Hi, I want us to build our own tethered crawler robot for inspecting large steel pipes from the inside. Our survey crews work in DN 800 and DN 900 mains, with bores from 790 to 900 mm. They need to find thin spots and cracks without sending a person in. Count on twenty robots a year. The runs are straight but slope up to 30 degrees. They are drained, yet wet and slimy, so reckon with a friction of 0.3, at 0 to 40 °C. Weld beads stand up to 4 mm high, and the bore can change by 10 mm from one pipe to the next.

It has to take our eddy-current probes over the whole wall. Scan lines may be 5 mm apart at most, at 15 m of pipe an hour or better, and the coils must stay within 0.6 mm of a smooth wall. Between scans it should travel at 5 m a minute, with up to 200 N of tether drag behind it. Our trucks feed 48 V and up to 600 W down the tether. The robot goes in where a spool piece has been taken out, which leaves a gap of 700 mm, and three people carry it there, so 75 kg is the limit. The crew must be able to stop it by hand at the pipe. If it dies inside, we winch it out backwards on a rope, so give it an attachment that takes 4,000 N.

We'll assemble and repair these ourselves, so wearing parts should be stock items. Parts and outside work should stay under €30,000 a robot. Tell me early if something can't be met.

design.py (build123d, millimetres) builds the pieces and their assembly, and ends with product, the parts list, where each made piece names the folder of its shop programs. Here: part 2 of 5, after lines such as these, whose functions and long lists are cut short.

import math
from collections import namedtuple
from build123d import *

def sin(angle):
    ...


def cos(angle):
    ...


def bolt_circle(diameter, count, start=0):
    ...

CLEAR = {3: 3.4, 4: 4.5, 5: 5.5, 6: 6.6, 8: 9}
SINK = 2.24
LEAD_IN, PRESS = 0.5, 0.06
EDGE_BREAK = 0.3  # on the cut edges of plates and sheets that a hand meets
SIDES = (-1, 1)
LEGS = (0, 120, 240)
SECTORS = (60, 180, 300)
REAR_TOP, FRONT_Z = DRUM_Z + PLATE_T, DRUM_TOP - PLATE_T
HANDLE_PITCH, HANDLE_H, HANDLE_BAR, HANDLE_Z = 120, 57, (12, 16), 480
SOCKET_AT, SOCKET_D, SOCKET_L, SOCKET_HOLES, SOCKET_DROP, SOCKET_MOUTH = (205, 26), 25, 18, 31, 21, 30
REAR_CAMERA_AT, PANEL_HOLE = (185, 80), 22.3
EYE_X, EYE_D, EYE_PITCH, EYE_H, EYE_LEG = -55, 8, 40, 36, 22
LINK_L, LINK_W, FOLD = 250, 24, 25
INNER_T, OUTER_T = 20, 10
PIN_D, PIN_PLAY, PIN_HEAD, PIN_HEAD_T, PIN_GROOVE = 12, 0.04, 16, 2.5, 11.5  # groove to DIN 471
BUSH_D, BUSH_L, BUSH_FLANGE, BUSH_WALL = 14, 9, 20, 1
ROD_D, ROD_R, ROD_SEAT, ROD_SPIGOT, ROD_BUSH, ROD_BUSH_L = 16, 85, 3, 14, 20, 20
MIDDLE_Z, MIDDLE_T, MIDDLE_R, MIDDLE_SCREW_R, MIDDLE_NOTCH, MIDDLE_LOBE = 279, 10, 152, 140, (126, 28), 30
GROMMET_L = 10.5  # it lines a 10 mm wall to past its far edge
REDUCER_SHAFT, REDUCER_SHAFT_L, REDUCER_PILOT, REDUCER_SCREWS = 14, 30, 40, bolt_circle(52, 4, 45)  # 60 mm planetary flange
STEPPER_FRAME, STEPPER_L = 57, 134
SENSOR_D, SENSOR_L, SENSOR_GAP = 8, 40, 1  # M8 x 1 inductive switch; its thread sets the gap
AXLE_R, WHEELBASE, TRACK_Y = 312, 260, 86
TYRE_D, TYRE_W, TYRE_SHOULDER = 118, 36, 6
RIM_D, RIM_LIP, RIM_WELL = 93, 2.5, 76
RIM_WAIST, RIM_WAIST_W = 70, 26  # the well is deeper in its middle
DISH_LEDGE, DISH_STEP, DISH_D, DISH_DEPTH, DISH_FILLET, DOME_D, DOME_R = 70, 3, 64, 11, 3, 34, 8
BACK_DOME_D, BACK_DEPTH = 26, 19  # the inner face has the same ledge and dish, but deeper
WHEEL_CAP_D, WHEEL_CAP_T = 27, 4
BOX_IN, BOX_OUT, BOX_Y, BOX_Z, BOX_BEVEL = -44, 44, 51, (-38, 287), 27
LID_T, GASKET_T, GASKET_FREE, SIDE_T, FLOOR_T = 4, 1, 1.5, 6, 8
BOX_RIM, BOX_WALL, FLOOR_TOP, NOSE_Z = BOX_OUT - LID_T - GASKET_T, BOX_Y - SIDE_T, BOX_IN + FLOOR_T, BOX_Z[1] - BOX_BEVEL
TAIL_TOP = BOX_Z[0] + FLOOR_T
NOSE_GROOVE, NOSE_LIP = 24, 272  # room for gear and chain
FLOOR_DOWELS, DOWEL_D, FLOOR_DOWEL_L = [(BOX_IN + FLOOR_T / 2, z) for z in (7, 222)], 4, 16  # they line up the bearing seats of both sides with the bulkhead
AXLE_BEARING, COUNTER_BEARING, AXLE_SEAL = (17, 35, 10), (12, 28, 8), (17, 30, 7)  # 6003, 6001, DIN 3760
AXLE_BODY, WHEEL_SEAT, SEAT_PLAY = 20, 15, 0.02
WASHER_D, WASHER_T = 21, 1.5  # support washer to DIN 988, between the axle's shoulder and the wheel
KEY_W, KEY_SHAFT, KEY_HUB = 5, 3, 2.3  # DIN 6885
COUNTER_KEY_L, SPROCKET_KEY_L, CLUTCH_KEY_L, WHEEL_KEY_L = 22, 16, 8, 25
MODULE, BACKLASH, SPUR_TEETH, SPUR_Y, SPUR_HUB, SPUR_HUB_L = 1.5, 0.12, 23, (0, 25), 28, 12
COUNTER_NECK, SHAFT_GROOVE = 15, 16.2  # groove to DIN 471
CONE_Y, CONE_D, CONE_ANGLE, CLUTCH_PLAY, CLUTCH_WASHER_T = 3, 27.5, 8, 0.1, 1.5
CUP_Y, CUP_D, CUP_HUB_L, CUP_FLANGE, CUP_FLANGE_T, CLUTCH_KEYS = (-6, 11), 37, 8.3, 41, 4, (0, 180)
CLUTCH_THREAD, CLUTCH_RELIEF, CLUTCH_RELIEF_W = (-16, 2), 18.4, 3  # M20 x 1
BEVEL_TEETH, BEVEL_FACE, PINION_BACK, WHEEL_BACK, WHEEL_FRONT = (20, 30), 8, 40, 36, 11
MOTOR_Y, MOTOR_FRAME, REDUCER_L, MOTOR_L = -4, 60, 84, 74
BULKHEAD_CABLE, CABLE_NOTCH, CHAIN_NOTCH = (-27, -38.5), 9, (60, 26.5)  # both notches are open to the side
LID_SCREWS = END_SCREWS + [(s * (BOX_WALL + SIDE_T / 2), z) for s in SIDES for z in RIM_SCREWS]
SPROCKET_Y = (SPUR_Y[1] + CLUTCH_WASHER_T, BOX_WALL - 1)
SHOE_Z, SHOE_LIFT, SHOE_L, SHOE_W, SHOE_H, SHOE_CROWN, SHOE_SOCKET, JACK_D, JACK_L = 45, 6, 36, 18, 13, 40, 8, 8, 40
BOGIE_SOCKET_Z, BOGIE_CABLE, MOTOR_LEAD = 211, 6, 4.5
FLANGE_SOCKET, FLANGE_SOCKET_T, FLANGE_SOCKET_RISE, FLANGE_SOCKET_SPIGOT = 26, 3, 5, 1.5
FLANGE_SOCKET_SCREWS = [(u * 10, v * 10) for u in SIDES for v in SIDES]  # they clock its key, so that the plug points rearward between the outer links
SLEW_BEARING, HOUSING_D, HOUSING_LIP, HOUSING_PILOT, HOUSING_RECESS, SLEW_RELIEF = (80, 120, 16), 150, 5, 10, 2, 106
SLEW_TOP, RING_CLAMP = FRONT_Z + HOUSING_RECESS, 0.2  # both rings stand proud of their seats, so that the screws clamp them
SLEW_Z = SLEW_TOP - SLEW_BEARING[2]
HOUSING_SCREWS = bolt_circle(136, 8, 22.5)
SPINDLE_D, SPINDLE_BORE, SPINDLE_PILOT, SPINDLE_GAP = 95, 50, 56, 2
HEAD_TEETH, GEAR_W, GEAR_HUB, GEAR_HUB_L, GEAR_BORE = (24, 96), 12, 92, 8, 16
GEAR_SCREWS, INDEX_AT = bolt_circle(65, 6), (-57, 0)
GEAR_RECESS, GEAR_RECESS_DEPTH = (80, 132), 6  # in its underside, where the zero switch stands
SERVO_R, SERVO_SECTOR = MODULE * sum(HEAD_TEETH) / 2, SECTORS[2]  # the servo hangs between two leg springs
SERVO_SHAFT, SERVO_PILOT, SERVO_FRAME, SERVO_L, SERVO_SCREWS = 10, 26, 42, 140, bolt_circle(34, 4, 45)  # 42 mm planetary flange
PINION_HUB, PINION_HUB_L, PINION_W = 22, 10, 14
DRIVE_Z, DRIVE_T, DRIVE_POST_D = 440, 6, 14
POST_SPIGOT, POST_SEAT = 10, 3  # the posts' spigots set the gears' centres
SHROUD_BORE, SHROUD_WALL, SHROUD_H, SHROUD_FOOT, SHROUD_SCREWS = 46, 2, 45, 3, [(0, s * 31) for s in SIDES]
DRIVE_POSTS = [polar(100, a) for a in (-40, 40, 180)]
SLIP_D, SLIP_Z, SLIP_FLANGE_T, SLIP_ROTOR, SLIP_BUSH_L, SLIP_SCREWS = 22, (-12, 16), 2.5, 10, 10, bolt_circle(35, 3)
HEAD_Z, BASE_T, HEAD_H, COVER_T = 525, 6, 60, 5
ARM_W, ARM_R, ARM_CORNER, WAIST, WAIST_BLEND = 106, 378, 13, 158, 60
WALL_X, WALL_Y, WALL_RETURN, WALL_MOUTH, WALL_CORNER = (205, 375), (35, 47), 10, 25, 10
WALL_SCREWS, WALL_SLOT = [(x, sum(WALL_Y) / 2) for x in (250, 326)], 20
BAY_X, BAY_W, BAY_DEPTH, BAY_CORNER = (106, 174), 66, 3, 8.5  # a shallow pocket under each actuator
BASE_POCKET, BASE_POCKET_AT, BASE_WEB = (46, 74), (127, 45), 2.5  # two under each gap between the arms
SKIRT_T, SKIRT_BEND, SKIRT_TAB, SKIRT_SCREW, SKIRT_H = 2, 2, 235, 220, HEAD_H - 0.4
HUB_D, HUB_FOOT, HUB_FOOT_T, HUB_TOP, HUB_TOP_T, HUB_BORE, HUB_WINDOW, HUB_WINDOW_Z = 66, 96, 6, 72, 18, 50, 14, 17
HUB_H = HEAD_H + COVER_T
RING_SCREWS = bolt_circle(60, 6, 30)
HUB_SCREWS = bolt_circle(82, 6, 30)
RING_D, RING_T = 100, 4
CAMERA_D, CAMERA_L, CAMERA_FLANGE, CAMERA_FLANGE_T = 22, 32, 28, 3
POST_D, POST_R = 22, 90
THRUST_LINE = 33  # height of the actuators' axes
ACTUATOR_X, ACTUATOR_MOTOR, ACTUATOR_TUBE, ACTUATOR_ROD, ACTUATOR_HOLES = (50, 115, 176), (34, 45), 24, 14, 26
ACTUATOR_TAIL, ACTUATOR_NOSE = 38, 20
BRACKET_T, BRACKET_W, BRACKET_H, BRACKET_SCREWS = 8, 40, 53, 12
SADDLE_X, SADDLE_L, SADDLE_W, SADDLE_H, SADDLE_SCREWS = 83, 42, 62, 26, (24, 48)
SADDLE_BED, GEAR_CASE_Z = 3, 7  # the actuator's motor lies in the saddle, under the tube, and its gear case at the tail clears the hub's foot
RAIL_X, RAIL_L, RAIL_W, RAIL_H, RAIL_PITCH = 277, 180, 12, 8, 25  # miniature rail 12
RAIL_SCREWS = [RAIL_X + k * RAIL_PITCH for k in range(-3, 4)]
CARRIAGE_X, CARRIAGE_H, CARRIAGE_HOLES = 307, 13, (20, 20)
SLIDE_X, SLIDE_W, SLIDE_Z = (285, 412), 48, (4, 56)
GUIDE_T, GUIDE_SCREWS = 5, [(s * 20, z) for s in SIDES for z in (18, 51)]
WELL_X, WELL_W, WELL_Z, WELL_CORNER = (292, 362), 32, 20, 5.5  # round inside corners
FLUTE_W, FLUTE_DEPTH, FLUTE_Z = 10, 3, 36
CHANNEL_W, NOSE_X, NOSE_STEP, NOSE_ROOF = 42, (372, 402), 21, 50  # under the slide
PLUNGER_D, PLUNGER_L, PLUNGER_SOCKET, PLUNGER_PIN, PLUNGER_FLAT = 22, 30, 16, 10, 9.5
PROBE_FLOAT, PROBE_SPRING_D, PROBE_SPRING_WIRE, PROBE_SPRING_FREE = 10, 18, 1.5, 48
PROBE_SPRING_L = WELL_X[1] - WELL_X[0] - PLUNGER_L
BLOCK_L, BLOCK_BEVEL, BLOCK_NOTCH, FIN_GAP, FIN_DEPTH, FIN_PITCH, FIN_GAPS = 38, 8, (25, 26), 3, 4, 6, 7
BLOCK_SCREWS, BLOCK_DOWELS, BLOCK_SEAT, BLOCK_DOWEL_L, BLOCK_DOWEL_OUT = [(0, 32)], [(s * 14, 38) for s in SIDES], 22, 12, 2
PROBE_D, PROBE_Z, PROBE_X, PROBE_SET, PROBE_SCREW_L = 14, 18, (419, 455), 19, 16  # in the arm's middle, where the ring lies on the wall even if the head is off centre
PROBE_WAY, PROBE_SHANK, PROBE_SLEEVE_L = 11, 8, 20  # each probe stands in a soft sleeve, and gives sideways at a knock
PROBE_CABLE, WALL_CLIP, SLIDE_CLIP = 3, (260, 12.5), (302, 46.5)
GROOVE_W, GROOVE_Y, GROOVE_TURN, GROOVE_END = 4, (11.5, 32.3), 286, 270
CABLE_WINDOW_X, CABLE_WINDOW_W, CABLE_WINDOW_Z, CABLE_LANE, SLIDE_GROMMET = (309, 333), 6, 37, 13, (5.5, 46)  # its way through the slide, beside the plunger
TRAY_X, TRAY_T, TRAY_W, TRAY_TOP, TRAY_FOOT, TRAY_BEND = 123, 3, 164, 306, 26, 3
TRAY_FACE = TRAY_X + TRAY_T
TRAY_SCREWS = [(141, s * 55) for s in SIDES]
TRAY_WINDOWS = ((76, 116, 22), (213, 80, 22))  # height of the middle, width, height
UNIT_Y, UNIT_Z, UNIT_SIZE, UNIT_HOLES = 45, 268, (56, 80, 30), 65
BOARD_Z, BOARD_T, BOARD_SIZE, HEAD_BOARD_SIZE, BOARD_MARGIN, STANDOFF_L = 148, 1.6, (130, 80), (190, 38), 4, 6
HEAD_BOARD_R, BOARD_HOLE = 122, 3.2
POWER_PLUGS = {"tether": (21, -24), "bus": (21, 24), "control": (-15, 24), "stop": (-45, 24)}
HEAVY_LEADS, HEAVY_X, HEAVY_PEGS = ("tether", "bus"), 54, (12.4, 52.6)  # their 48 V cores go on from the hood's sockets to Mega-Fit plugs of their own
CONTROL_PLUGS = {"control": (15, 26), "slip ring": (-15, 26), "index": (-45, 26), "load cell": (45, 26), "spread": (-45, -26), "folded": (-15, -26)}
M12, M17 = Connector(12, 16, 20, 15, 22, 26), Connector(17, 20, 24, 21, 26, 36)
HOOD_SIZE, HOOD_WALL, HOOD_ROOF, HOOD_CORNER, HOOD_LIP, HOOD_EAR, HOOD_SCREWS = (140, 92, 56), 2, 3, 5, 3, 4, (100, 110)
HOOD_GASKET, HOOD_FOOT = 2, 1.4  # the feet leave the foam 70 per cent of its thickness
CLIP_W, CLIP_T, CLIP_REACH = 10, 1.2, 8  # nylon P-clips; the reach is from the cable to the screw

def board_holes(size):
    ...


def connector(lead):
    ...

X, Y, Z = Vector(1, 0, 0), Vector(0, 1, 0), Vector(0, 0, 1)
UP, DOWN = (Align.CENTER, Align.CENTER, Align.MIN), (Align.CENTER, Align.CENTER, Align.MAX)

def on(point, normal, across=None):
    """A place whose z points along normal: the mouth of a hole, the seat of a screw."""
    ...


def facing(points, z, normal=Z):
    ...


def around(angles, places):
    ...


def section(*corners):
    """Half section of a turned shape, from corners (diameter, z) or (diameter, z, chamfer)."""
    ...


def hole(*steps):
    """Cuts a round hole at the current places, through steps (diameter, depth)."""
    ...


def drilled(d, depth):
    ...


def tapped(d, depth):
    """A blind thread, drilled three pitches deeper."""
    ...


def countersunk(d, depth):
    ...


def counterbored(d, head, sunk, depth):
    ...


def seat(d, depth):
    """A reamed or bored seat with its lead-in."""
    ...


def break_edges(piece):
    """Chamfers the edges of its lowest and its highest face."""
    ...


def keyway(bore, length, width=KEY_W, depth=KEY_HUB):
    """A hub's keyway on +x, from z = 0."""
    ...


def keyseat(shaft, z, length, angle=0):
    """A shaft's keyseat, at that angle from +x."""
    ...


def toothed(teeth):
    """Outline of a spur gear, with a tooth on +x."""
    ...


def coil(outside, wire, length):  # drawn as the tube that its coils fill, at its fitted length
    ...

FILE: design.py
def make_chain_shoe():  # its crown is the origin, and y points to the chain; the bogie's side keeps it from turning
    with BuildPart() as shoe:
        with BuildSketch():
            Rectangle(SHOE_L, SHOE_H, align=(Align.CENTER, Align.MAX))
            with Locations((0, -SHOE_CROWN)):
                Circle(SHOE_CROWN, mode=Mode.INTERSECT)
        extrude(amount=SHOE_W / 2, both=True)
        with Locations(on((0, -SHOE_H, 0), -Y)):
            drilled(JACK_D + 0.2, SHOE_SOCKET)
    return shoe.part


def lid_outline():
    with BuildSketch() as outline:
        with Locations((0, sum(BOX_Z) / 2)):
            RectangleRounded(2 * BOX_Y, BOX_Z[1] - BOX_Z[0], 2)
        with Locations(*LID_SCREWS):
            Circle(CLEAR[3] / 2, mode=Mode.SUBTRACT)
    return outline.sketch


def make_bogie_cover():
    with BuildPart() as cover:
        extrude(lid_outline(), LID_T)
    return cover.part


def make_bogie_gasket():  # drawn free; the cover squeezes it by a third
    low, high = TAIL_TOP, NOSE_LIP
    with BuildPart() as gasket:
        with BuildSketch() as frame:
            add(lid_outline())
            with Locations((0, (low + high) / 2)):
                RectangleRounded(2 * BOX_WALL, high - low, 2, mode=Mode.SUBTRACT)
        extrude(frame.sketch, GASKET_FREE)
    return gasket.part


SPUR_KEY_Y, BEVEL_KEY_Y = sum(SPUR_Y) / 2, MOTOR_Y - (WHEEL_BACK + WHEEL_FRONT) / 2
SPROCKET_KEY_Y, CLUTCH_KEY_Y = sum(SPROCKET_Y) / 2, CUP_Y[0] + CUP_HUB_L / 2
AXLE_SHOULDER = TRACK_Y - TYRE_W / 2 - WASHER_T


def axle(*body):  # along z, which is the bogie's y; body gives its corners between the left bearing and the long journal
    journal, end_seat, end, clip = AXLE_BEARING[0], WHEEL_SEAT - SEAT_PLAY, TRACK_Y + TYRE_W / 2 - 0.5, BOX_WALL - 1.1
    with BuildPart() as shaft:
        revolve(section((0, -end), (end_seat, -end, LEAD_IN), (end_seat, -AXLE_SHOULDER), (journal, -AXLE_SHOULDER, 0.3), (journal, -BOX_WALL), (AXLE_BODY, -BOX_WALL), *body,
                        (journal, body[-1][1]), (journal, clip), (SHAFT_GROOVE, clip), (SHAFT_GROOVE, BOX_WALL), (journal, BOX_WALL),
                        (journal, AXLE_SHOULDER, 0.3), (end_seat, AXLE_SHOULDER), (end_seat, end, LEAD_IN), (0, end)), Axis.Z)
        keyseat(journal, SPROCKET_KEY_Y, SPROCKET_KEY_L)
        for s in SIDES:
            keyseat(WHEEL_SEAT, s * TRACK_Y, WHEEL_KEY_L)
        with Locations(on((0, 0, -end), -Z), Pos(0, 0, end)):
            tapped(5, 14)
    return shaft.part


def make_front_axle():
    start, end = CLUTCH_THREAD
    relief = start - CLUTCH_RELIEF_W
    with BuildPart() as shaft:
        add(axle((AXLE_BODY, relief), (CLUTCH_RELIEF, relief), (CLUTCH_RELIEF, start), (AXLE_BODY, start), (AXLE_BODY, end, LEAD_IN)))
        for angle in CLUTCH_KEYS:
            keyseat(AXLE_BODY, CLUTCH_KEY_Y, CLUTCH_KEY_L + KEY_W, angle)
    return shaft.part


def make_rear_axle():
    return axle((AXLE_BODY, SPROCKET_Y[0]))


def make_countershaft():
    journal, d = COUNTER_BEARING[0], AXLE_BEARING[0]
    end, back, front = BOX_WALL + COUNTER_BEARING[2], MOTOR_Y - WHEEL_BACK, MOTOR_Y - WHEEL_FRONT

    def half(s, collar, clip):
        return [(AXLE_BODY, collar), (d, collar), (d, clip), (SHAFT_GROOVE, clip), (SHAFT_GROOVE, clip + s * 1.1), (d, clip + s * 1.1), (d, clip + s * 2.7, 0.3),
                (COUNTER_NECK, clip + s * 2.7), (COUNTER_NECK, s * BOX_WALL), (journal, s * BOX_WALL), (journal, s * end, LEAD_IN), (0, s * end)]

    with BuildPart() as shaft:
        revolve(section(*half(-1, front, back)[::-1], *half(1, *SPUR_Y)), Axis.Z)
        for z in (BEVEL_KEY_Y, SPUR_KEY_Y):
            keyseat(d, z, COUNTER_KEY_L)
    return shaft.part


def make_spur_gear():
    width, bore = SPUR_Y[1] - SPUR_Y[0], AXLE_BEARING[0]
    with BuildPart() as gear:
        revolve(section((0, 0), (SPUR_HUB, 0, LEAD_IN), (SPUR_HUB, SPUR_HUB_L), (0, SPUR_HUB_L)), Axis.Z)
        extrude(Pos(0, 0, SPUR_HUB_L) * toothed(SPUR_TEETH), width - SPUR_HUB_L, dir=Z)
        with Locations((0, 0, width), on((0, 0, 0), -Z)):
            seat(bore, width)
        keyway(bore, width)
    return gear.part


def clutch_cone(y):
    """The corner of the clutch's cone at that place along the axle."""
    return CONE_D + 2 * (y - CONE_Y) * sin(CONE_ANGLE) / cos(CONE_ANGLE), y


def make_clutch_gear():  # along the bogie's y
    teeth, end = SPUR_Y[0] + SPUR_HUB_L, SPUR_Y[1]
    with BuildPart() as gear:
        revolve(section((0, CONE_Y), clutch_cone(CONE_Y), clutch_cone(teeth), (0, teeth)), Axis.Z)
        extrude(Pos(0, 0, teeth) * toothed(SPUR_TEETH), end - teeth, dir=Z)
        with Locations((0, 0, end), on((0, 0, CONE_Y), -Z)):
            seat(AXLE_BEARING[0] + CLUTCH_PLAY, end - CONE_Y)
    return gear.part


def make_clutch_cup():  # along the bogie's y
    (back, mouth), bore = CUP_Y, AXLE_BODY + CLUTCH_PLAY
    floor, flange = back + CUP_HUB_L, back + CUP_FLANGE_T
    with BuildPart() as cup:
        revolve(section((bore, back, LEAD_IN), (CUP_FLANGE, back), (CUP_FLANGE, flange, LEAD_IN), (CUP_D, flange), (CUP_D, mouth, LEAD_IN),
                        (*clutch_cone(mouth), 0.3), clutch_cone(floor), (bore, floor)), Axis.Z)
        with Locations(*around(CLUTCH_KEYS, [Pos(0, 0, back)])):
            keyway(AXLE_BODY, CUP_HUB_L)
    return cup.part


def dish_section(dome_d, depth):
    """The hollow round the dome on a wheel's face."""
    top, dome, wall = TYRE_W / 2, dome_d / 2, DISH_D / 2
    floor, foot = top - depth, dome + DOME_R
    with BuildSketch(Plane.XZ) as dish:
        with BuildLine():
            Polyline((dome, top), (DISH_LEDGE / 2, top), (DISH_LEDGE / 2, top - DISH_STEP), (wall, top - DISH_STEP), (wall, floor + DISH_FILLET))
            RadiusArc((wall, floor + DISH_FILLET), (wall - DISH_FILLET, floor), DISH_FILLET)
            Line((wall - DISH_FILLET, floor), (foot + DISH_FILLET, floor))
            RadiusArc((foot + DISH_FILLET, floor), (foot, floor + DISH_FILLET), DISH_FILLET)
            if depth > DOME_R + DISH_FILLET:
                Line((foot, floor + DISH_FILLET), (foot, top - DOME_R))
            RadiusArc((foot, top - DOME_R), (dome, top), -DOME_R)
        make_face()
    return dish.sketch


def rim_corners():
    half, waist = TYRE_W / 2, RIM_WAIST_W / 2
    side = [(RIM_WAIST, waist), (RIM_WELL, waist), (RIM_WELL, half - RIM_LIP), (RIM_D, half - RIM_LIP), (RIM_D, half)]
    return [(d, -z) for d, z in side[::-1]] + side


def make_wheel_hub():
    half = TYRE_W / 2
    with BuildPart() as hub:
        revolve(section((WHEEL_SEAT, -half, LEAD_IN), *rim_corners(), (WHEEL_SEAT, half, LEAD_IN)), Axis.Z)
        revolve(dish_section(DOME_D, DISH_DEPTH), Axis.Z, mode=Mode.SUBTRACT)
        revolve(Rot(180, 0, 0) * dish_section(BACK_DOME_D, BACK_DEPTH), Axis.Z, mode=Mode.SUBTRACT)
        with Locations((0, 0, -half)):
            keyway(WHEEL_SEAT, TYRE_W)
    return hub.part


def make_tyre():
    with BuildPart() as tyre:
        revolve(section(*rim_corners(), (TYRE_D, TYRE_W / 2), (TYRE_D, -TYRE_W / 2)), Axis.Z)
        fillet(tyre.edges().filter_by(GeomType.CIRCLE).group_by(SortBy.RADIUS)[-1], TYRE_SHOULDER)
    return tyre.part


def make_wheel_cap():
    with BuildPart() as cap:
        revolve(section((0, 0), (WHEEL_CAP_D, 0), (WHEEL_CAP_D, WHEEL_CAP_T, 1), (0, WHEEL_CAP_T)), Axis.Z)
        with Locations((0, 0, WHEEL_CAP_T)):
            countersunk(5, WHEEL_CAP_T)
    return cap.part


# ---- Head drive


def make_bearing_housing():
    _, bore, width = SLEW_BEARING
    top, body, pilot = HOUSING_LIP + width - RING_CLAMP, HOUSING_D - 1, HOUSING_D - 2 * SEAT_PLAY
    with BuildPart() as housing:
        revolve(section((SLEW_RELIEF, 0), (body, 0, LEAD_IN), (body, top - HOUSING_PILOT), (pilot, top - HOUSING_PILOT), (pilot, top, LEAD_IN),
                        (bore, top, LEAD_IN), (bore, HOUSING_LIP), (SLEW_RELIEF, HOUSING_LIP)), Axis.Z)
        with Locations(*facing(HOUSING_SCREWS, top)):
            tapped(5, 14)
    return housing.part


def make_spindle():
    journal, _, width = SLEW_BEARING
    top, pilot = HEAD_Z - BASE_T - SLEW_Z, SPINDLE_PILOT - 2 * SEAT_PLAY
    with BuildPart() as spindle:
        revolve(section((SPINDLE_BORE, RING_CLAMP, LEAD_IN), (journal, RING_CLAMP, LEAD_IN), (journal, width), (SPINDLE_D, width, 1.5), (SPINDLE_D, top, 1), (pilot, top),
                        (pilot, top + 3, LEAD_IN), (SPINDLE_BORE, top + 3)), Axis.Z)
        with Locations(*facing(GEAR_SCREWS, RING_CLAMP, -Z)):
            tapped(5, 12)
        with Locations(*facing(HUB_SCREWS, top)):
            tapped(5, 15)
    return spindle.part


def make_head_gear():
    top, spigot = GEAR_W + GEAR_HUB_L, SPINDLE_BORE - 2 * SEAT_PLAY
    with BuildPart() as gear:
        extrude(toothed(HEAD_TEETH[1]), GEAR_W, dir=Z)
        revolve(section((0, GEAR_W), (GEAR_HUB, GEAR_W), (GEAR_HUB, top, LEAD_IN), (spigot, top), (spigot, top + 3, LEAD_IN), (0, top + 3)), Axis.Z)
        with Locations((0, 0, top + 3)):
            seat(GEAR_BORE, top + 3)
        with BuildSketch():
            Circle(GEAR_RECESS[1] / 2)
            Circle(GEAR_RECESS[0] / 2, mode=Mode.SUBTRACT)
        extrude(amount=GEAR_RECESS_DEPTH, mode=Mode.SUBTRACT)
        with Locations(*facing(GEAR_SCREWS, top)):
            drilled(CLEAR[5], top)
        with Locations((*INDEX_AT, GEAR_W)):  # the zero switch sees this hole once a turn
            drilled(10, GEAR_W)
    return gear.part


def make_head_pinion():
    top = PINION_HUB_L + PINION_W
    with BuildPart() as pinion:
        revolve(section((0, 0), (PINION_HUB, 0, LEAD_IN), (PINION_HUB, PINION_HUB_L), (0, PINION_HUB_L)), Axis.Z)
        extrude(Pos(0, 0, PINION_HUB_L) * toothed(HEAD_TEETH[0]), PINION_W, dir=Z)
        with Locations(on((0, 0, 0), -Z)):
            seat(SERVO_SHAFT, top)
        keyway(SERVO_SHAFT, top, 3, 1.4)
        with Locations(on((0, PINION_HUB / 2, PINION_HUB_L / 2), Y)):
            drilled(4, PINION_HUB / 2)
    return pinion.part


def make_drive_plate():
    with BuildPart() as plate:
        with BuildSketch() as outline:
            Polygon((SERVO_R + 28, -22), (SERVO_R + 28, 22), (SERVO_R - 4, 82), (-112, 14), (-112, -14), (SERVO_R - 4, -82), align=None)
            fillet(outline.vertices(), 10)
        extrude(amount=DRIVE_T)
        with Locations((0, 0, DRIVE_T)):
            drilled(SLIP_D + 0.3, DRIVE_T)
        with Locations(*facing(SLIP_SCREWS, DRIVE_T)):
            drilled(3, DRIVE_T)
        with Locations(*facing(DRIVE_POSTS, DRIVE_T)):
            seat(POST_SPIGOT, POST_SEAT)
            drilled(CLEAR[5], DRIVE_T)
        with Locations((*INDEX_AT, DRIVE_T)):
            drilled(SENSOR_D, DRIVE_T)
        with Locations((SERVO_R, 0, 0)):
            with Locations(on((0, 0, 0), -Z)):
                seat(SERVO_PILOT, DRIVE_T)
            with Locations(*facing(SERVO_SCREWS, DRIVE_T)):
                drilled(CLEAR[4], DRIVE_T)
            with Locations(*facing(SHROUD_SCREWS, DRIVE_T)):
                drilled(3, DRIVE_T)
    return plate.part


def make_pinion_shroud():  # it guards the pinion and the nip of the gears
    with BuildPart() as shroud:
        with BuildSketch(), Locations((-SHROUD_BORE / 2, 0)):
            SlotCenterToCenter(SHROUD_BORE, SHROUD_BORE + 2 * SHROUD_WALL)
        extrude(amount=SHROUD_H)
        with BuildSketch():
            SlotCenterToCenter(2 * SHROUD_SCREWS[1][1], 10, rotation=90)
            with Locations(*SHROUD_SCREWS):
                Circle(CLEAR[3] / 2, mode=Mode.SUBTRACT)
        extrude(amount=SHROUD_FOOT)
        with BuildSketch():
            with Locations((-SHROUD_BORE / 2, 0)):
                SlotCenterToCenter(SHROUD_BORE, SHROUD_BORE)
            with Locations((-SERVO_R, 0)):
                Circle(HOUSING_D / 2 + 1)
        extrude(amount=SHROUD_H, mode=Mode.SUBTRACT)
    return shroud.part


def make_drive_post():  # z = 0 is its lower shoulder
    length, spigot, neck = FRONT_Z - DRIVE_Z - DRIVE_T, POST_SPIGOT - SEAT_PLAY, POST_SEAT - 0.5
    with BuildPart() as post:
        revolve(section((0, -neck), (spigot, -neck, LEAD_IN), (spigot, 0), (DRIVE_POST_D, 0, 0.3), (DRIVE_POST_D, length, 0.3), (spigot, length), (spigot, length + neck, LEAD_IN), (0, length + neck)), Axis.Z)
        with Locations(on((0, 0, -neck), -Z), Pos(0, 0, length + neck)):
            tapped(5, 15)
    return post.part


# ---- Head

ARMS, GAPS = LEGS, SECTORS  # in the head's own frame
WALL_HOLES = [(x, s * y) for s in SIDES for x, y in WALL_SCREWS]
BRACKET_HOLES = [(ACTUATOR_X[2] + BRACKET_T / 2, s * BRACKET_SCREWS / 2) for s in SIDES]
SADDLE_HOLES = [(SADDLE_X + u * SADDLE_SCREWS[0] / 2, v * SADDLE_SCREWS[1] / 2) for u in SIDES for v in SIDES]
FLANGE_HOLES = [(u * ACTUATOR_HOLES / 2, THRUST_LINE + v * ACTUATOR_HOLES / 2) for u in SIDES for v in SIDES]
CARRIAGE_SCREWS = [(CARRIAGE_X + u * CARRIAGE_HOLES[0] / 2, v * CARRIAGE_HOLES[1] / 2) for u in SIDES for v in SIDES]
HEAD_BOARD = Rot(0, 0, GAPS[1]) * on((HEAD_BOARD_R, 0, 0), Z, Y)
PROBE_CLIPS = on((WALL_CLIP[0], WALL_Y[0], WALL_CLIP[1]), -Y, Z), on((SLIDE_CLIP[0], SLIDE_W / 2, SLIDE_CLIP[1]), Y, Z)


def head_outline():
    with BuildSketch() as outline:
        RegularPolygon(WAIST, 3, major_radius=False)
        with PolarLocations(ARM_R / 2, len(ARMS)):
            Rectangle(ARM_R, ARM_W)
        fillet([v for v in outline.vertices() if math.hypot(v.X, v.Y) < 2 * WAIST], WAIST_BLEND)
        fillet([v for v in outline.vertices() if math.hypot(v.X, v.Y) > ARM_R], ARM_CORNER)
    return outline.sketch


def wall_slots():
    """They let the cover grow with heat, and the walls be set to the slide."""
    with BuildSketch() as slots, Locations(*around(ARMS, [Pos(*p) for p in WALL_HOLES])):
        SlotOverall(WALL_SLOT, CLEAR[5])
    return slots.sketch


def cable_groove():
    """From an actuator's bay, under its bracket, and back along the arm wall."""
    turn = Edge.make_three_point_arc((GROOVE_TURN, GROOVE_Y[0]), (GROOVE_TURN + (GROOVE_Y[1] - GROOVE_Y[0]) / 2, sum(GROOVE_Y) / 2), (GROOVE_TURN, GROOVE_Y[1]))
    with BuildSketch() as groove:
        SlotArc(turn, GROOVE_W)
        for start, y in zip((BAY_X[1], GROOVE_END), GROOVE_Y):
            SlotCenterPoint(((start + GROOVE_TURN) / 2, y), (start, y), GROOVE_W)
    return groove.sketch


def make_head_base():  # its top is z = 0
    with BuildPart() as base:
        extrude(head_outline() - wall_slots(), -BASE_T)
        with BuildSketch(), PolarLocations(sum(BAY_X) / 2, len(ARMS)):
            RectangleRounded(BAY_X[1] - BAY_X[0], BAY_W, BAY_CORNER)
        extrude(amount=-BAY_DEPTH, mode=Mode.SUBTRACT)
        with BuildSketch(), PolarLocations(0, len(ARMS)):
            add(cable_groove())
        extrude(amount=-BAY_DEPTH, mode=Mode.SUBTRACT)
        with BuildSketch(Plane.XY.offset(-BASE_WEB)), PolarLocations(BASE_POCKET_AT[0], len(GAPS), GAPS[0]), GridLocations(0, 2 * BASE_POCKET_AT[1], 1, 2):
            RectangleRounded(*BASE_POCKET, BAY_CORNER)
        extrude(amount=-BASE_T, mode=Mode.SUBTRACT)
        break_edges(base)
        with Locations((0, 0, 0), on((0, 0, -BASE_T), -Z)):
            seat(SPINDLE_PILOT, BASE_T)
        with Locations(*HUB_SCREWS):
            drilled(CLEAR[5], BASE_T)
        with Locations(*around(GAPS, facing([(POST_R, 0)], -BASE_T, -Z))):
            countersunk(5, BASE_T)
        with Locations(*around(ARMS, facing(BRACKET_HOLES, -BASE_T, -Z))):
            countersunk(4, BASE_T)
        with Locations(*around(ARMS, facing(SADDLE_HOLES, 0))):
            drilled(4, BASE_T)
        with Locations(*around(ARMS, [Pos(x, 0) for x in RAIL_SCREWS]), *[HEAD_BOARD * Pos(*p) for p in board_holes(HEAD_BOARD_SIZE)]):
            drilled(3, BASE_T)
    return base.part


def make_head_cover():
    with BuildPart() as cover:
        with BuildSketch() as outline:
            add(head_outline())
            Circle(HUB_TOP / 2 + 0.25, mode=Mode.SUBTRACT)
            add(wall_slots(), mode=Mode.SUBTRACT)
            with PolarLocations(POST_R, len(GAPS), GAPS[0]):
                Circle(CLEAR[5] / 2, mode=Mode.SUBTRACT)
        extrude(outline.sketch, COVER_T)
    return cover.part


def make_arm_wall():  # turned over, it serves the other side
    (start, end), (inner, outer) = WALL_X, WALL_Y
    with BuildPart() as wall:
        with BuildSketch() as plan:
            Polygon((start, inner), (end - WALL_RETURN, inner), (end - WALL_RETURN, WALL_MOUTH), (end, WALL_MOUTH), (end, outer), (start, outer), align=None)
            fillet(plan.vertices().sort_by_distance((end, outer))[0], WALL_CORNER)
            fillet(plan.vertices().sort_by_distance((end - WALL_RETURN, inner))[0], 8.5)  # round inside corner
        extrude(amount=HEAD_H / 2, both=True)
        with Locations(*facing(WALL_SCREWS, HEAD_H / 2), *facing(WALL_SCREWS, -HEAD_H / 2, -Z)):
            tapped(5, 13)
        with Locations(on((SKIRT_SCREW, outer, 0), Y), on((WALL_CLIP[0], outer, WALL_CLIP[1] - HEAD_H / 2), Y)):
            drilled(4, outer - inner)
    return wall.part


SKIRT_ANGLE = 90 - GAPS[0]
SKIRT_ROOT = WALL_X[0] - 1  # where the wall's inner faces meet, along the arm


def skirt_point(x, y, side):
    """A point of an arm's frame, in the frame of the gap beside it."""
    return x * cos(GAPS[0]) + y * sin(GAPS[0]), side * (x * sin(GAPS[0]) - y * cos(GAPS[0]))


def make_side_wall():
    inner, outer = WALL_Y[1], WALL_Y[1] + SKIRT_T
    knee = SKIRT_ROOT + SKIRT_T * sin(SKIRT_ANGLE / 2) / cos(SKIRT_ANGLE / 2)
    half = [(SKIRT_ROOT, inner), (SKIRT_TAB, inner), (SKIRT_TAB, outer), (knee, outer)]
    with BuildPart() as wall:
        with BuildSketch() as plan:
            Polygon(*[skirt_point(*p, -1) for p in half], *[skirt_point(*p, 1) for p in half[::-1]], align=None)
            rows = plan.vertices().group_by(Axis.X)
            fillet(rows[0], SKIRT_BEND + SKIRT_T)
            fillet([plan.vertices().sort_by_distance(skirt_point(knee, outer, s))[0] for s in SIDES], SKIRT_BEND)
        extrude(amount=SKIRT_H / 2, both=True)
        chamfer(wall.edges().filter_by(Axis.Z).sort_by(Axis.X)[-4:], EDGE_BREAK)  # the tabs' ends; base and cover hide the long edges
        with Locations(*[on((*skirt_point(SKIRT_SCREW, outer, s), 0), (*skirt_point(0, 1, s), 0)) for s in SIDES]):
            drilled(CLEAR[4], SKIRT_T)
    return wall.part


def make_hub():
    pilot, roof = SPINDLE_PILOT - 2 * SEAT_PLAY, HUB_H - HUB_TOP_T
    with BuildPart() as hub:
        revolve(section((HUB_BORE, -2.5), (pilot, -2.5, LEAD_IN), (pilot, 0), (HUB_FOOT, 0), (HUB_FOOT, HUB_FOOT_T, LEAD_IN), (HUB_D, HUB_FOOT_T), (HUB_D, roof), (HUB_TOP, roof),
                        (HUB_TOP, HUB_H, LEAD_IN), (CAMERA_FLANGE + 0.5, HUB_H), (CAMERA_FLANGE + 0.5, HUB_H - CAMERA_FLANGE_T), (PANEL_HOLE, HUB_H - CAMERA_FLANGE_T), (PANEL_HOLE, roof), (HUB_BORE, roof)), Axis.Z)
        with Locations(*facing(HUB_SCREWS, HUB_FOOT_T)):
            drilled(CLEAR[5], HUB_FOOT_T)
        with Locations(*facing(RING_SCREWS, HUB_H)):
            tapped(5, 10)
        with Locations(*around(GAPS, [on((HUB_D / 2, 0, HUB_WINDOW_Z), X)])):  # cable windows
            drilled(HUB_WINDOW, HUB_D / 4)
    return hub.part


def make_hub_ring():
    with BuildPart() as ring:
        with BuildSketch():
            Circle(RING_D / 2)
            Circle(PANEL_HOLE / 2, mode=Mode.SUBTRACT)
            with Locations(*RING_SCREWS):
                Circle(CLEAR[5] / 2, mode=Mode.SUBTRACT)
        extrude(amount=RING_T)
    return ring.part


def make_cover_post():
    with BuildPart() as post:
        revolve(section((0, 0), (POST_D, 0, LEAD_IN), (POST_D, HEAD_H, LEAD_IN), (0, HEAD_H)), Axis.Z)
        with Locations(on((0, 0, 0), -Z), Pos(0, 0, HEAD_H)):
            tapped(5, 13)
    return post.part


def make_actuator_bracket():  # y is the head's z, and z runs along the arm
    with BuildPart() as bracket:
        Box(BRACKET_W, BRACKET_H, BRACKET_T, align=(Align.CENTER, Align.MIN, Align.MIN))
        with Locations(on((0, THRUST_LINE, 0), -Z)):
            seat(ACTUATOR_NOSE, BRACKET_T)
        with Locations(*facing(FLANGE_HOLES, BRACKET_T)):
            countersunk(4, BRACKET_T)
        with Locations(*[on((y, 0, BRACKET_T / 2), -Y) for _, y in BRACKET_HOLES]):
            tapped(4, 12)
    return bracket.part


def make_actuator_saddle():
    with BuildPart() as saddle:
        Box(SADDLE_L, SADDLE_W, SADDLE_H, align=UP)
        with Locations((0, 0, SADDLE_BED)):
            Box(SADDLE_L, ACTUATOR_MOTOR[0] + 0.4, SADDLE_H, align=UP, mode=Mode.SUBTRACT)
        with Locations(*[(x - SADDLE_X, y, SADDLE_H) for x, y in SADDLE_HOLES]):
            counterbored(4, 8, 6, SADDLE_H)
    return saddle.part

def make_slide():  # in the arm's frame
    (rear, front), (low, high) = SLIDE_X, SLIDE_Z
    with BuildPart() as slide:
        with Locations(((rear + front) / 2, 0, low)):
            Box(front - rear, SLIDE_W, high - low, align=UP)
            Box(front - rear, CHANNEL_W, CARRIAGE_H - low, align=UP, mode=Mode.SUBTRACT)
        with BuildSketch(Plane.XY.offset(WELL_Z)), Locations((sum(WELL_X) / 2, 0)):
            RectangleRounded(WELL_X[1] - WELL_X[0], WELL_W, WELL_CORNER)
        extrude(amount=high, mode=Mode.SUBTRACT)
        for s in SIDES:
            with BuildSketch(Plane.XZ.offset(s * SLIDE_W / 2)), Locations((sum(WELL_X) / 2, FLUTE_Z)):
                SlotOverall(WELL_X[1] - WELL_X[0], FLUTE_W)
            extrude(amount=FLUTE_DEPTH, both=True, mode=Mode.SUBTRACT)
        for end, roof in ((NOSE_X[1], NOSE_ROOF), (front + 2 * WELL_CORNER, NOSE_STEP)):  # hollow nose and cable way
            with BuildSketch(), Locations(((NOSE_X[0] + end) / 2, 0)):
                RectangleRounded(end - NOSE_X[0], CHANNEL_W, WELL_CORNER)
            extrude(amount=roof, mode=Mode.SUBTRACT)
        with BuildSketch(Plane.XZ), Locations((sum(CABLE_WINDOW_X) / 2, CABLE_WINDOW_Z)):
            SlotOverall(CABLE_WINDOW_X[1] - CABLE_WINDOW_X[0], CABLE_WINDOW_W)
        extrude(amount=-SLIDE_W, mode=Mode.SUBTRACT)
        with Locations(on((front, *SLIDE_GROMMET), X)):
            drilled(CLEAR[6], front - WELL_X[1])
        with Locations(PROBE_CLIPS[1]):
            drilled(4, (SLIDE_W - WELL_W) / 2)
        with Locations(*facing(CARRIAGE_SCREWS, WELL_Z)):
            countersunk(3, WELL_Z - CARRIAGE_H)
        with Locations(on((rear, 0, THRUST_LINE), -X)):
            drilled(ACTUATOR_ROD + 2, WELL_X[0] - rear)
        with Locations(*[on((rear, y, z), -X) for y, z in GUIDE_SCREWS]):
            tapped(3, 9)
        with Locations(*[on((front, y, z), X) for y, z in BLOCK_SCREWS + BLOCK_DOWELS]):  # an M4 thread and reamed dowel holes
            drilled(4, front - NOSE_X[1])
    return slide.part


def make_rod_guide():  # it closes the slide's back, and runs on the actuator's rod; y is the head's z, and z points to the hub
    with BuildPart() as guide:
        with Locations((0, CARRIAGE_H)):
            Box(SLIDE_W, SLIDE_Z[1] - CARRIAGE_H, GUIDE_T, align=(Align.CENTER, Align.MIN, Align.MIN))
        with Locations((0, THRUST_LINE, GUIDE_T)):
            seat(ACTUATOR_ROD + 0.2, GUIDE_T)
        with Locations(*facing(GUIDE_SCREWS, GUIDE_T)):
            countersunk(3, GUIDE_T)
    return guide.part


def make_plunger():
    tip, guide = WELL_X[1] - WELL_X[0] - PROBE_FLOAT, PROBE_SPRING_D - 2 * PROBE_SPRING_WIRE - 1
    with BuildPart() as plunger:
        revolve(section((0, 0), (PLUNGER_D, 0, LEAD_IN), (PLUNGER_D, PLUNGER_L, LEAD_IN), (guide, PLUNGER_L), (guide, tip, 1), (0, tip)), Axis.Z)
        with Locations(on((0, 0, 0), -Z)):
            seat(ACTUATOR_ROD, PLUNGER_SOCKET)
        with Locations(on((PLUNGER_D / 2, 0, PLUNGER_PIN), X)):
            counterbored(4, 8, PLUNGER_D / 2 - PLUNGER_FLAT, PLUNGER_D / 2)
    return plunger.part


def make_probe_spring():
    return coil(PROBE_SPRING_D, PROBE_SPRING_WIRE, PROBE_SPRING_L)


def make_tool_block():  # its back is x = 0
    low, high = SLIDE_Z
    with BuildPart() as block:
        with BuildSketch(Plane.XZ):
            Polygon((0, low), (BLOCK_NOTCH[0], low), BLOCK_NOTCH, (BLOCK_L, BLOCK_NOTCH[1]), (BLOCK_L, high - BLOCK_BEVEL), (BLOCK_L - BLOCK_BEVEL, high), (0, high), align=None)
        extrude(amount=SLIDE_W / 2, both=True)
        with Locations((BLOCK_L, 0, low)), GridLocations(0, FIN_PITCH, 1, FIN_GAPS):
            Box(2 * FIN_DEPTH, FIN_GAP, high, align=UP, mode=Mode.SUBTRACT)
        Box(2 * BLOCK_L, RAIL_W + 2, 2 * (RAIL_H + 1), mode=Mode.SUBTRACT)  # it passes over the rail when drawn in
        with Locations(*[on((BLOCK_L, y, z), X) for y, z in BLOCK_SCREWS]):
            counterbored(4, 8, BLOCK_L - BLOCK_SEAT, BLOCK_L)
        with Locations(*[on((0, y, z), -X) for y, z in BLOCK_DOWELS]):
            drilled(DOWEL_D, BLOCK_DOWEL_OUT + 1)
        with Locations(on((BLOCK_NOTCH[0], 0, PROBE_Z), X)):
            drilled(PROBE_D, SLIDE_X[1] + BLOCK_NOTCH[0] - PROBE_X[0])  # its floor takes the sleeve's thrust
            drilled(PROBE_WAY, BLOCK_NOTCH[0])
        with Locations(*[on((PROBE_SET, s * SLIDE_W / 2, PROBE_Z), s * Y) for s in SIDES]):
            drilled(3, SLIDE_W / 2)
    return block.part


# ---- Electrics

UNIT_SCREWS = [(s * UNIT_Y + t * UNIT_HOLES / 2, UNIT_Z) for s in SIDES for t in SIDES]
HOOD_HOLES = [(u * HOOD_SCREWS[0] / 2, v * HOOD_SCREWS[1] / 2) for u in SIDES for v in SIDES]
TRAY_TAPS = UNIT_SCREWS + [(u, BOARD_Z + v) for u, v in board_holes(BOARD_SIZE) + HOOD_HOLES]
TRAY_STAY = MIDDLE_Z + MIDDLE_T / 2


def make_tray():  # in its sector's frame
    toe, sole = TRAY_X + TRAY_FOOT, REAR_TOP + TRAY_T
    with BuildPart() as tray:
        with BuildSketch(Plane.XZ) as profile:
            Polygon((TRAY_X, REAR_TOP), (toe, REAR_TOP), (toe, sole), (TRAY_FACE, sole), (TRAY_FACE, TRAY_TOP), (TRAY_X, TRAY_TOP), align=None)
            fillet(profile.vertices().sort_by_distance((TRAY_X, REAR_TOP))[0], TRAY_BEND + TRAY_T)
            fillet(profile.vertices().sort_by_distance((TRAY_FACE, sole))[0], TRAY_BEND)
        extrude(amount=TRAY_W / 2, both=True)
        with BuildSketch(Plane.YZ.offset(TRAY_X)):
            for z, width, height in TRAY_WINDOWS:
                with Locations((0, z)):
                    RectangleRounded(width, height, HOOD_CORNER)
        extrude(amount=TRAY_T, mode=Mode.SUBTRACT)
        with Locations(*facing(TRAY_SCREWS, sole), on((TRAY_FACE, 0, TRAY_STAY), X)):
            drilled(CLEAR[4], TRAY_T)
        with Locations(*[on((TRAY_FACE, y, z), X) for y, z in TRAY_TAPS]):
            drilled(3, TRAY_T)
    return tray.part


def hood_outline(grown):
    """Width, height and corner radius of the hood's plan, grown by so much."""
    return HOOD_SIZE[0] + 2 * grown, HOOD_SIZE[1] + 2 * grown, HOOD_CORNER + grown


def board_hood(plugs):
    """A closed hood on four feet, with a sealed socket for each lead. Their pigtails are plugged in before it goes down."""
    depth = HOOD_SIZE[2]
    with BuildPart() as hood:
        with BuildSketch(Plane.XY.offset(HOOD_FOOT)):
            RectangleRounded(*hood_outline(0))
        extrude(amount=depth - HOOD_FOOT)
        with BuildSketch(Plane.XY.offset(HOOD_FOOT)):
            RectangleRounded(*hood_outline(HOOD_LIP))
            with GridLocations(HOOD_SCREWS[0], 0, 2, 1):
                SlotCenterToCenter(HOOD_SCREWS[1], 12, rotation=90)
        extrude(amount=HOOD_EAR - HOOD_FOOT)
        with BuildSketch():
            RectangleRounded(*hood_outline(-HOOD_WALL))
        extrude(amount=depth - HOOD_ROOF, mode=Mode.SUBTRACT)
        with Locations(*HOOD_HOLES):
            Cylinder(5, HOOD_FOOT, align=UP)
        with Locations(*facing(HOOD_HOLES, HOOD_EAR)):
            drilled(CLEAR[3] + 0.2, HOOD_EAR)
        for lead, place in plugs.items():
            with Locations((*place, depth)):
                drilled(connector(lead).thread + 0.4, HOOD_ROOF)
    return hood.part


def make_power_hood():
    return board_hood(POWER_PLUGS)


def make_controller_hood():
    return board_hood(CONTROL_PLUGS)


def make_hood_gasket():  # drawn free
    with BuildPart() as gasket:
        with BuildSketch():
            RectangleRounded(*hood_outline(HOOD_LIP))
            RectangleRounded(*hood_outline(-HOOD_WALL), mode=Mode.SUBTRACT)
        extrude(amount=HOOD_GASKET)
    return gasket.part


def bare_board(size):
    with BuildPart() as board:
        with BuildSketch():
            Rectangle(*size)
            with Locations(*board_holes(size)):
                Circle(BOARD_HOLE / 2, mode=Mode.SUBTRACT)
        extrude(amount=BOARD_T)
    return board.part


def make_power_board():
    with BuildPart() as board:
        add(bare_board(BOARD_SIZE))
        with Locations((HEAVY_X, 0, BOARD_T)), GridLocations(*HEAVY_PEGS, 2, 2):
            drilled(3, BOARD_T)
    return board.part


def make_controller_board():
    return bare_board(BOARD_SIZE)


def make_head_board():  # potted, with sealed plugs, since it has no hood
    return bare_board(HEAD_BOARD_SIZE)


# ---- Bought parts, to catalogue sizes


def hex_socket(across, z, depth):
    with BuildSketch(Plane.XY.offset(z)) as socket:
        RegularPolygon(across / 2, 6, major_radius=False)
    extrude(socket.sketch, -depth, mode=Mode.SUBTRACT)


def cap_screw(d, length):  # ISO 4762
    head, key = {3: (5.5, 2.5), 4: (7, 3), 5: (8.5, 4), 6: (10, 5)}[d]
    with BuildPart() as screw:
        revolve(section((0, -length), (d, -length, 0.1 * d), (d, 0), (head, 0), (head, d, 0.1 * d), (0, d)), Axis.Z)
        hex_socket(key, d, 0.55 * d)
    return screw.part


def button_screw(d, length):  # ISO 7380
    head, key = 1.9 * d, {3: 2, 4: 2.5, 5: 3}[d]
    with BuildPart() as screw:
        with BuildSketch(Plane.XZ):
            with BuildLine():
                Polyline((0.39 * d, 0.55 * d), (0, 0.55 * d), (0, -length), (0.4 * d, -length), (d / 2, 0.1 * d - length), (d / 2, 0), (head / 2, 0), (head / 2, 0.08 * d))
                RadiusArc((head / 2, 0.08 * d), (0.39 * d, 0.55 * d), -1.2 * d)
            make_face()
        revolve(axis=Axis.Z)
        hex_socket(key, 0.55 * d, 0.35 * d)
    return screw.part


def sunk_screw(d, length):  # ISO 10642
    with BuildPart() as screw:
        revolve(section((0, -length), (d, -length, 0.1 * d), (d, -(SINK - 1) * d / 2), (SINK * d, 0), (0, 0)), Axis.Z)
        hex_socket({3: 2, 4: 2.5, 5: 3, 6: 4}[d], 0, 0.42 * d)
    return screw.part


def set_screw(d, length):  # ISO 4026
    with BuildPart() as screw:
        revolve(section((0, -length), (d, -length, 0.12 * d), (d, 0), (0, 0)), Axis.Z)
        hex_socket(d / 2, 0, 0.39 * min(d + 1, length))
    return screw.part


def hex_nut(d, across, height):
    with BuildPart() as nut:
        with BuildSketch():
            RegularPolygon(across / 2, 6, major_radius=False)
            Circle(d / 2, mode=Mode.SUBTRACT)
        extrude(amount=height)
    return nut.part


def round_part(*corners):
    with BuildPart() as part:
        revolve(section(*corners), Axis.Z)
    return part.part


def plain_ring(bore, outside, length):
    return round_part((bore, 0), (outside, 0), (outside, length), (bore, length))


def bearing_rings(bore, outside, width):  # two rings, without balls, cage and seals
    split = bore + 0.32 * (outside - bore)
    return round_part((bore, 0, 0.3), (split, 0), (split, width), (bore, width, 0.3)), round_part((split + 0.1, 0), (outside, 0, 0.3), (outside, width, 0.3), (split + 0.1, width))


def crossed_roller_rings():  # the rollers are drawn as a ridge on the inner ring
    bore, outside, width = SLEW_BEARING
    circle, roller, mid = 99, 4.3, width / 2
    inner = round_part((bore, 0, 0.8), (circle - 0.5, 0), (circle - 0.5, mid - roller), (circle, mid - roller), (circle + 2 * roller, mid), (circle, mid + roller), (circle - 0.5, mid + roller), (circle - 0.5, width), (bore, width, 0.8))
    outer = round_part((circle + 0.5, 0), (outside, 0, 0.8), (outside, width, 0.8), (circle + 0.5, width), (circle + 0.5, mid + roller), (circle + 0.5 + 2 * roller, mid), (circle + 0.5, mid - roller))
    return inner, outer


def make_shaft_seal():  # its air side is z = 0
    bore, outside, width = AXLE_SEAL
    return round_part((bore + 3, 0), (outside, 0, 0.5), (outside, width, 0.5), (outside - 3.5, width), (outside - 3.5, 2), (bore + 4.5, 2), (bore + 4.5, width - 0.4), (bore + 3, width - 0.4), (bore, 0.72 * width), (bore + 3, 2))


def make_v_ring():  # drawn free: the spindle stretches it, and its lip bends back to z = 0
    d, bore = SPINDLE_D, SPINDLE_D - 2.5
    return round_part((bore, 3), (d + 3, 3), (d + 12, -1.3), (d + 16, -1.3), (d + 7, 4), (d + 12, 4), (d + 9, 9.7), (bore, 9.7))


def make_rotor_bush():  # drawn free
    return plain_ring(SLIP_ROTOR - 0.3, GEAR_BORE + 0.4, SLIP_BUSH_L)


def make_grommet():  # drawn free; its flange bears on z = 0
    return round_part((4, -GROMMET_L), (CLEAR[6] + 0.2, -GROMMET_L, 0.4), (CLEAR[6] + 0.2, 0), (9, 0), (9, 1.2), (4, 1.2))


def make_flanged_bush():
    low = BUSH_WALL - BUSH_L
    return round_part((PIN_D, low), (BUSH_D + PRESS, low, 0.3), (BUSH_D + PRESS, 0), (BUSH_FLANGE, 0), (BUSH_FLANGE, BUSH_WALL), (PIN_D, BUSH_WALL, 0.5))


def make_rod_bush():
    outside = ROD_BUSH + PRESS
    return round_part((ROD_D, 0, 0.4), (outside, 0, 0.4), (outside, ROD_BUSH_L, 0.4), (ROD_D, ROD_BUSH_L, 0.4))


def shaft_circlip(groove, lug, back):  # DIN 471, 1 thick, with its gap on -y
    inner = groove / 2
    with BuildPart() as ring:
        with BuildSketch():
            with Locations((0, 0.2 * back)):
                Circle(inner + 0.8 * back)
            with Locations((0, -0.6 * inner)):
                Rectangle(3 * lug, inner + lug, align=(Align.CENTER, Align.MAX))
            Circle(inner + lug, mode=Mode.INTERSECT)
            Circle(inner, mode=Mode.SUBTRACT)
            Rectangle(lug, 2 * groove, align=(Align.CENTER, Align.MAX), mode=Mode.SUBTRACT)
            with Locations(*[(s * lug, -inner - 0.2 * lug) for s in SIDES]):
                Circle(0.85, mode=Mode.SUBTRACT)
        extrude(amount=1)
    return ring.part


def make_bore_circlip():  # DIN 472 35 x 1.5
    with BuildPart() as ring:
        with BuildSketch():
            Circle(18.5)
            with Locations((0, -0.7)):
                Circle(15.8, mode=Mode.SUBTRACT)
            with Locations((0, -15.2)):
                Rectangle(16, 4.2)
            Circle(18.5, mode=Mode.INTERSECT)
            Rectangle(6.8, 37, align=(Align.CENTER, Align.MAX), mode=Mode.SUBTRACT)
        extrude(amount=1.5)
    return ring.part


def parallel_key(length, width=KEY_W):  # DIN 6885 A
    with BuildPart() as key:
        with BuildSketch():
            SlotOverall(length, width)
        extrude(amount=width)
    return key.part


def square_key(length):  # DIN 6885 B
    with BuildPart() as key:
        Box(length, KEY_W, KEY_W, align=UP)
    return key.part


def shoulder_screw(d, length):  # ISO 7379; its shoulder bears on z = 0
    thread, reach, neck, relief, head, height, key = {6: (5, 9.5, 3.9, 2, 10, 4.5, 3), 12: (10, 16, 7.9, 3, 18, 8, 6)}[d]
    shank, top = d - PIN_PLAY, length + height
    with BuildPart() as screw:
        revolve(section((0, -reach), (thread, -reach, 0.09 * thread), (thread, -relief), (neck, -relief), (neck, 0), (shank, 0), (shank, length), (head, length), (head, top, 0.09 * height), (0, top)), Axis.Z)
        hex_socket(key, top, 0.6 * height)
    return screw.part


def make_eye_nut():  # ISO 7040
    with BuildPart() as nut:
        add(hex_nut(EYE_D, 13, 6.8))
        revolve(section((EYE_D, 6.8), (12.2, 6.8), (12.2, 9.2, 0.9), (EYE_D, 9.2)), Axis.Z)
    return nut.part


def make_standoff():
    with BuildPart() as standoff:
        revolve(section((0, -6), (3, -6, 0.3), (3, -0.75), (2.35, -0.75), (2.35, 0), (6.49, 0, 0.44), (6.49, STANDOFF_L, 0.44), (0, STANDOFF_L)), Axis.Z)
        with BuildSketch():
            RegularPolygon(2.75, 6, major_radius=False, rotation=30)
        extrude(amount=STANDOFF_L, both=True, mode=Mode.INTERSECT)
        with Locations((0, 0, STANDOFF_L)):
            drilled(3, 4.5)
    return standoff.part


def make_handle():
    bar, height = HANDLE_BAR
    with BuildPart() as handle:
        with BuildLine(Plane.XZ) as path:
            FilletPolyline((-HANDLE_PITCH / 2, 0), (-HANDLE_PITCH / 2, HANDLE_H - bar / 2), (HANDLE_PITCH / 2, HANDLE_H - bar / 2), (HANDLE_PITCH / 2, 0), radius=8)
        with BuildSketch(), Locations((-HANDLE_PITCH / 2, 0)):
            RectangleRounded(bar, height, 4)
        sweep(path=path.line)
        with Locations(*[on((s * HANDLE_PITCH / 2, 0, 0), -Z) for s in SIDES]):
            drilled(6, 14)
    return handle.part


def make_towing_eye():  # a U-bolt whose collars bear on z = 0
    half, crown = EYE_PITCH / 2, EYE_H - EYE_D / 2
    with BuildPart() as eye:
        with BuildLine(Plane.YZ) as path:
            Line((-half, -EYE_LEG), (-half, crown - half))
            ThreePointArc((-half, crown - half), (0, crown), (half, crown - half))
            Line((half, crown - half), (half, -EYE_LEG))
        with BuildSketch(Plane.XY.offset(-EYE_LEG)), Locations((0, -half)):
            Circle(EYE_D / 2)
        sweep(path=path.line)
        with GridLocations(0, EYE_PITCH, 1, 2):
            Cylinder(EYE_D + 1, 3, align=UP)
    return eye.part


def panel_socket(size):  # its flange bears on z = 0; its contacts and the O-ring under its flange are not drawn
    flange = size.thread + 4
    return round_part((0, -size.tail), (size.thread, -size.tail, LEAD_IN), (size.thread, 0), (flange, 0), (flange, 4, 0.4), (size.mate, 4), (size.mate, -3), (0, -3))


def make_bogie_socket():  # its square flange bears on z = 0; its contacts and its O-ring are not drawn
    spigot, mouth = M12.mate - 0.1, FLANGE_SOCKET_RISE + 4
    with BuildPart() as socket:
        with BuildSketch():
            RectangleRounded(FLANGE_SOCKET, FLANGE_SOCKET, 3)
            with Locations(*FLANGE_SOCKET_SCREWS):
                Circle(CLEAR[3] / 2, mode=Mode.SUBTRACT)
        extrude(amount=FLANGE_SOCKET_T)
        revolve(section((0, -FLANGE_SOCKET_SPIGOT), (spigot, -FLANGE_SOCKET_SPIGOT, 0.3), (spigot, 0), (M12.thread, 0), (M12.thread, mouth, 0.4), (0, mouth)), Axis.Z)
        with Locations((0, 0, mouth)):
            drilled(M12.mate, 7)
    return socket.part


def plug_section(size, top):  # in its socket's frame; its threaded ring is drawn as one with its body
    neck = size.body - 1
    return section((0, -2.5), (size.mate, -2.5, 0.4), (size.mate, 4), (size.body, 4, LEAD_IN), (size.body, 13), (neck, 13), (neck, top, 1), (0, top))


def straight_plug(size, length):
    with BuildPart() as plug:
        revolve(plug_section(size, length), Axis.Z)
    return plug.part


def angled_plug(size):  # with its cable toward +x
    with BuildPart() as plug:
        revolve(plug_section(size, size.elbow + size.body / 2), Axis.Z)
        with Locations(on((0, 0, size.elbow), X)):
            Cylinder(size.body / 2 - 1.5, size.arm, align=UP)
    return plug.part


def p_clip(d):  # its screw stands at the origin, and its cable runs along y; its two legs are drawn as one
    axis = (-d / 2 - CLIP_REACH, d / 2 + CLIP_T)
    with BuildPart() as clip:
        with BuildSketch(Plane.XZ):
            Polygon((axis[0], 0), (5, 0), (5, 2 * CLIP_T), (axis[0], 2 * CLIP_T), align=None)
            with Locations(axis):
                Circle(d / 2 + CLIP_T)
                Circle(d / 2, mode=Mode.SUBTRACT)
        extrude(amount=CLIP_W / 2, both=True)
        with Locations((0, 0, 2 * CLIP_T)):
            drilled(4.4, 2 * CLIP_T)
    return clip.part


def make_cable_tie():  # round an inner link, and the bogie cable on its +x side
    half = [(-LINK_W / 2, INNER_T / 2), (LINK_W / 2, INNER_T / 2), (LINK_W / 2 + BOGIE_CABLE, 2)]
    with BuildPart() as tie:
        with BuildSketch(mode=Mode.PRIVATE) as bundle:
            Polygon(*[(x, -y) for x, y in half], *half[::-1], align=None)
        extrude(offset(bundle.sketch, 1, mode=Mode.PRIVATE) - bundle.sketch, 1.25, both=True)
        with Locations((-LINK_W / 2, 0)):
            Box(4, 5, 4.5, align=(Align.MAX, Align.CENTER, Align.CENTER))
    return tie.part


def make_tether_socket():  # its elbow swivels: outward to be plugged while the robot stands, and toward the towing eye for the run
    mouth = on((SOCKET_MOUTH, 0, SOCKET_DROP), X, Z)
    with BuildPart() as socket:
        revolve(section((0, -SOCKET_L), (SOCKET_D, -SOCKET_L, 1), (SOCKET_D, SOCKET_DROP + SOCKET_D / 2 + 1, 2), (0, SOCKET_DROP + SOCKET_D / 2 + 1)), Axis.Z)
        with BuildSketch():
            RectangleRounded(SOCKET_HOLES + 8, SOCKET_HOLES + 8, 4)
            with GridLocations(SOCKET_HOLES, SOCKET_HOLES, 2, 2):
                Circle(CLEAR[3] / 2, mode=Mode.SUBTRACT)
        extrude(amount=3)
        with Locations(mouth):
            Cylinder(SOCKET_D / 2 - 1, SOCKET_MOUTH, align=DOWN)
            seat(SOCKET_D - 5, 12)
        with Locations(*[mouth * place for place in facing(bolt_circle(12, 7), -12)]):
            Cylinder(1, 8, align=UP)
        with Locations(mouth * Pos(SOCKET_D / 2 - 3, 0, -12)):  # the plug's key
            Box(2, 3, 11, align=UP)
    return socket.part


def make_camera():  # its flange bears on z = 0, and it looks along +z
    top = CAMERA_FLANGE_T
    return round_part((0, -CAMERA_L), (CAMERA_D, -CAMERA_L, 1), (CAMERA_D, 0), (CAMERA_FLANGE, 0), (CAMERA_FLANGE, top), (CAMERA_D, top), (CAMERA_D, top + RING_T, 0.5), (16, top + RING_T), (12, top + 1), (0, top + 1))


def make_stop_body():
    return round_part((0, -13), (22, -13), (22, 0), (29.5, 0), (29.5, 11, 1), (18.2, 11), (18.2, 5), (0, 5))


def make_stop_head():
    with BuildPart() as head:
        revolve(section((0, 10), (18, 10), (18, 20), (30, 20, 1), (30, 39), (0, 39)), Axis.Z)
        fillet(head.edges().group_by(Axis.Z)[-1], 9)
    return head.part


def make_stop_nut():  # drawn for a panel of 2
    with BuildPart() as nut, Locations((0, 0, -2)):
        Cylinder(14.5, 6, align=DOWN)
        Cylinder(11, 6, align=DOWN, mode=Mode.SUBTRACT)
        with PolarLocations(14.5, 12):
            Cylinder(1.45, 6, align=DOWN, mode=Mode.SUBTRACT)
    return nut.part


def make_stop_contacts():
    with BuildPart() as contacts:
        with Locations((0, 0, -13)):
            Box(29.5, 29.5, 6, align=DOWN)
        with Locations((0, 0, -19)), GridLocations(10, 0, 2, 1):
            Box(9.7, 38, 28, align=DOWN)
    return contacts.part


def make_sensor():  # its face is z = 0
    return round_part((0, -SENSOR_L), (SENSOR_D, -SENSOR_L, 1), (SENSOR_D, 0, 0.4), (0, 0))


def square_case(frame, low, high, corner):
    with BuildSketch(Plane.XY.offset(low)) as square:
        Rectangle(frame, frame)
        chamfer(square.vertices(), corner)
    extrude(square.sketch, high - low)


def reducer_face(pilot, screws, d, shaft):
    """Pilot, tapped holes and the shaft's bore of a planetary reducer whose flange is z = 0."""
    Cylinder(pilot / 2 - SEAT_PLAY, 3, align=UP)
    with Locations(*screws):
        drilled(d, 2.4 * d)
    with Locations((0, 0, 3)):
        hole((shaft + 3.06, 0), (shaft + 3.06, 8), (shaft + 10.06, 8), (shaft + 10.06, 18.1))


def output_shaft(d, shoulder, length, key, key_length, key_at):
    with BuildPart() as shaft:
        revolve(section((0, -15.05), (d + 10, -15.05), (d + 10, -5.05), (d + 3, -5.05), (d + 3, shoulder), (d, shoulder), (d, length, LEAD_IN), (0, length)), Axis.Z)
        with Locations(on((d / 2 - 0.6 * key, 0, key_at), X, Z)):
            add(parallel_key(key_length, key))
    return shaft.part


MOTOR_PLUG = (16, 12, 16)
WHEEL_PLUG = (BULKHEAD_CABLE[0], BULKHEAD_CABLE[1] - MOTOR_Y, MOTOR_PLUG[2] - REDUCER_L - MOTOR_L)
STEPPER_PLUG, SERVO_PLUG = (0, -STEPPER_FRAME / 2 - 6, 10 - STEPPER_L), (0, SERVO_FRAME / 2 + 9, 60 - SERVO_L)


def make_wheel_reducer():
    with BuildPart() as reducer:
        square_case(MOTOR_FRAME, -8, 0, 4)
        square_case(MOTOR_FRAME - 5, -54, -8, 6)
        square_case(MOTOR_FRAME, -REDUCER_L, -54, 4)
        reducer_face(REDUCER_PILOT, REDUCER_SCREWS, 5, REDUCER_SHAFT)
        with Locations(on((0, MOTOR_FRAME / 2, -66), Y)):  # plug over the motor shaft's clamp
            drilled(11, 1)
    return reducer.part


def make_wheel_motor():
    low = -REDUCER_L - MOTOR_L
    with BuildPart() as motor:
        square_case(MOTOR_FRAME, -REDUCER_L - 8, -REDUCER_L, 3)
        square_case(MOTOR_FRAME - 2, low + 12, -REDUCER_L - 8, 5)
        square_case(MOTOR_FRAME, low, low + 12, 3)
        with Locations(WHEEL_PLUG):  # socket
            Box(*MOTOR_PLUG, align=DOWN)
    return motor.part
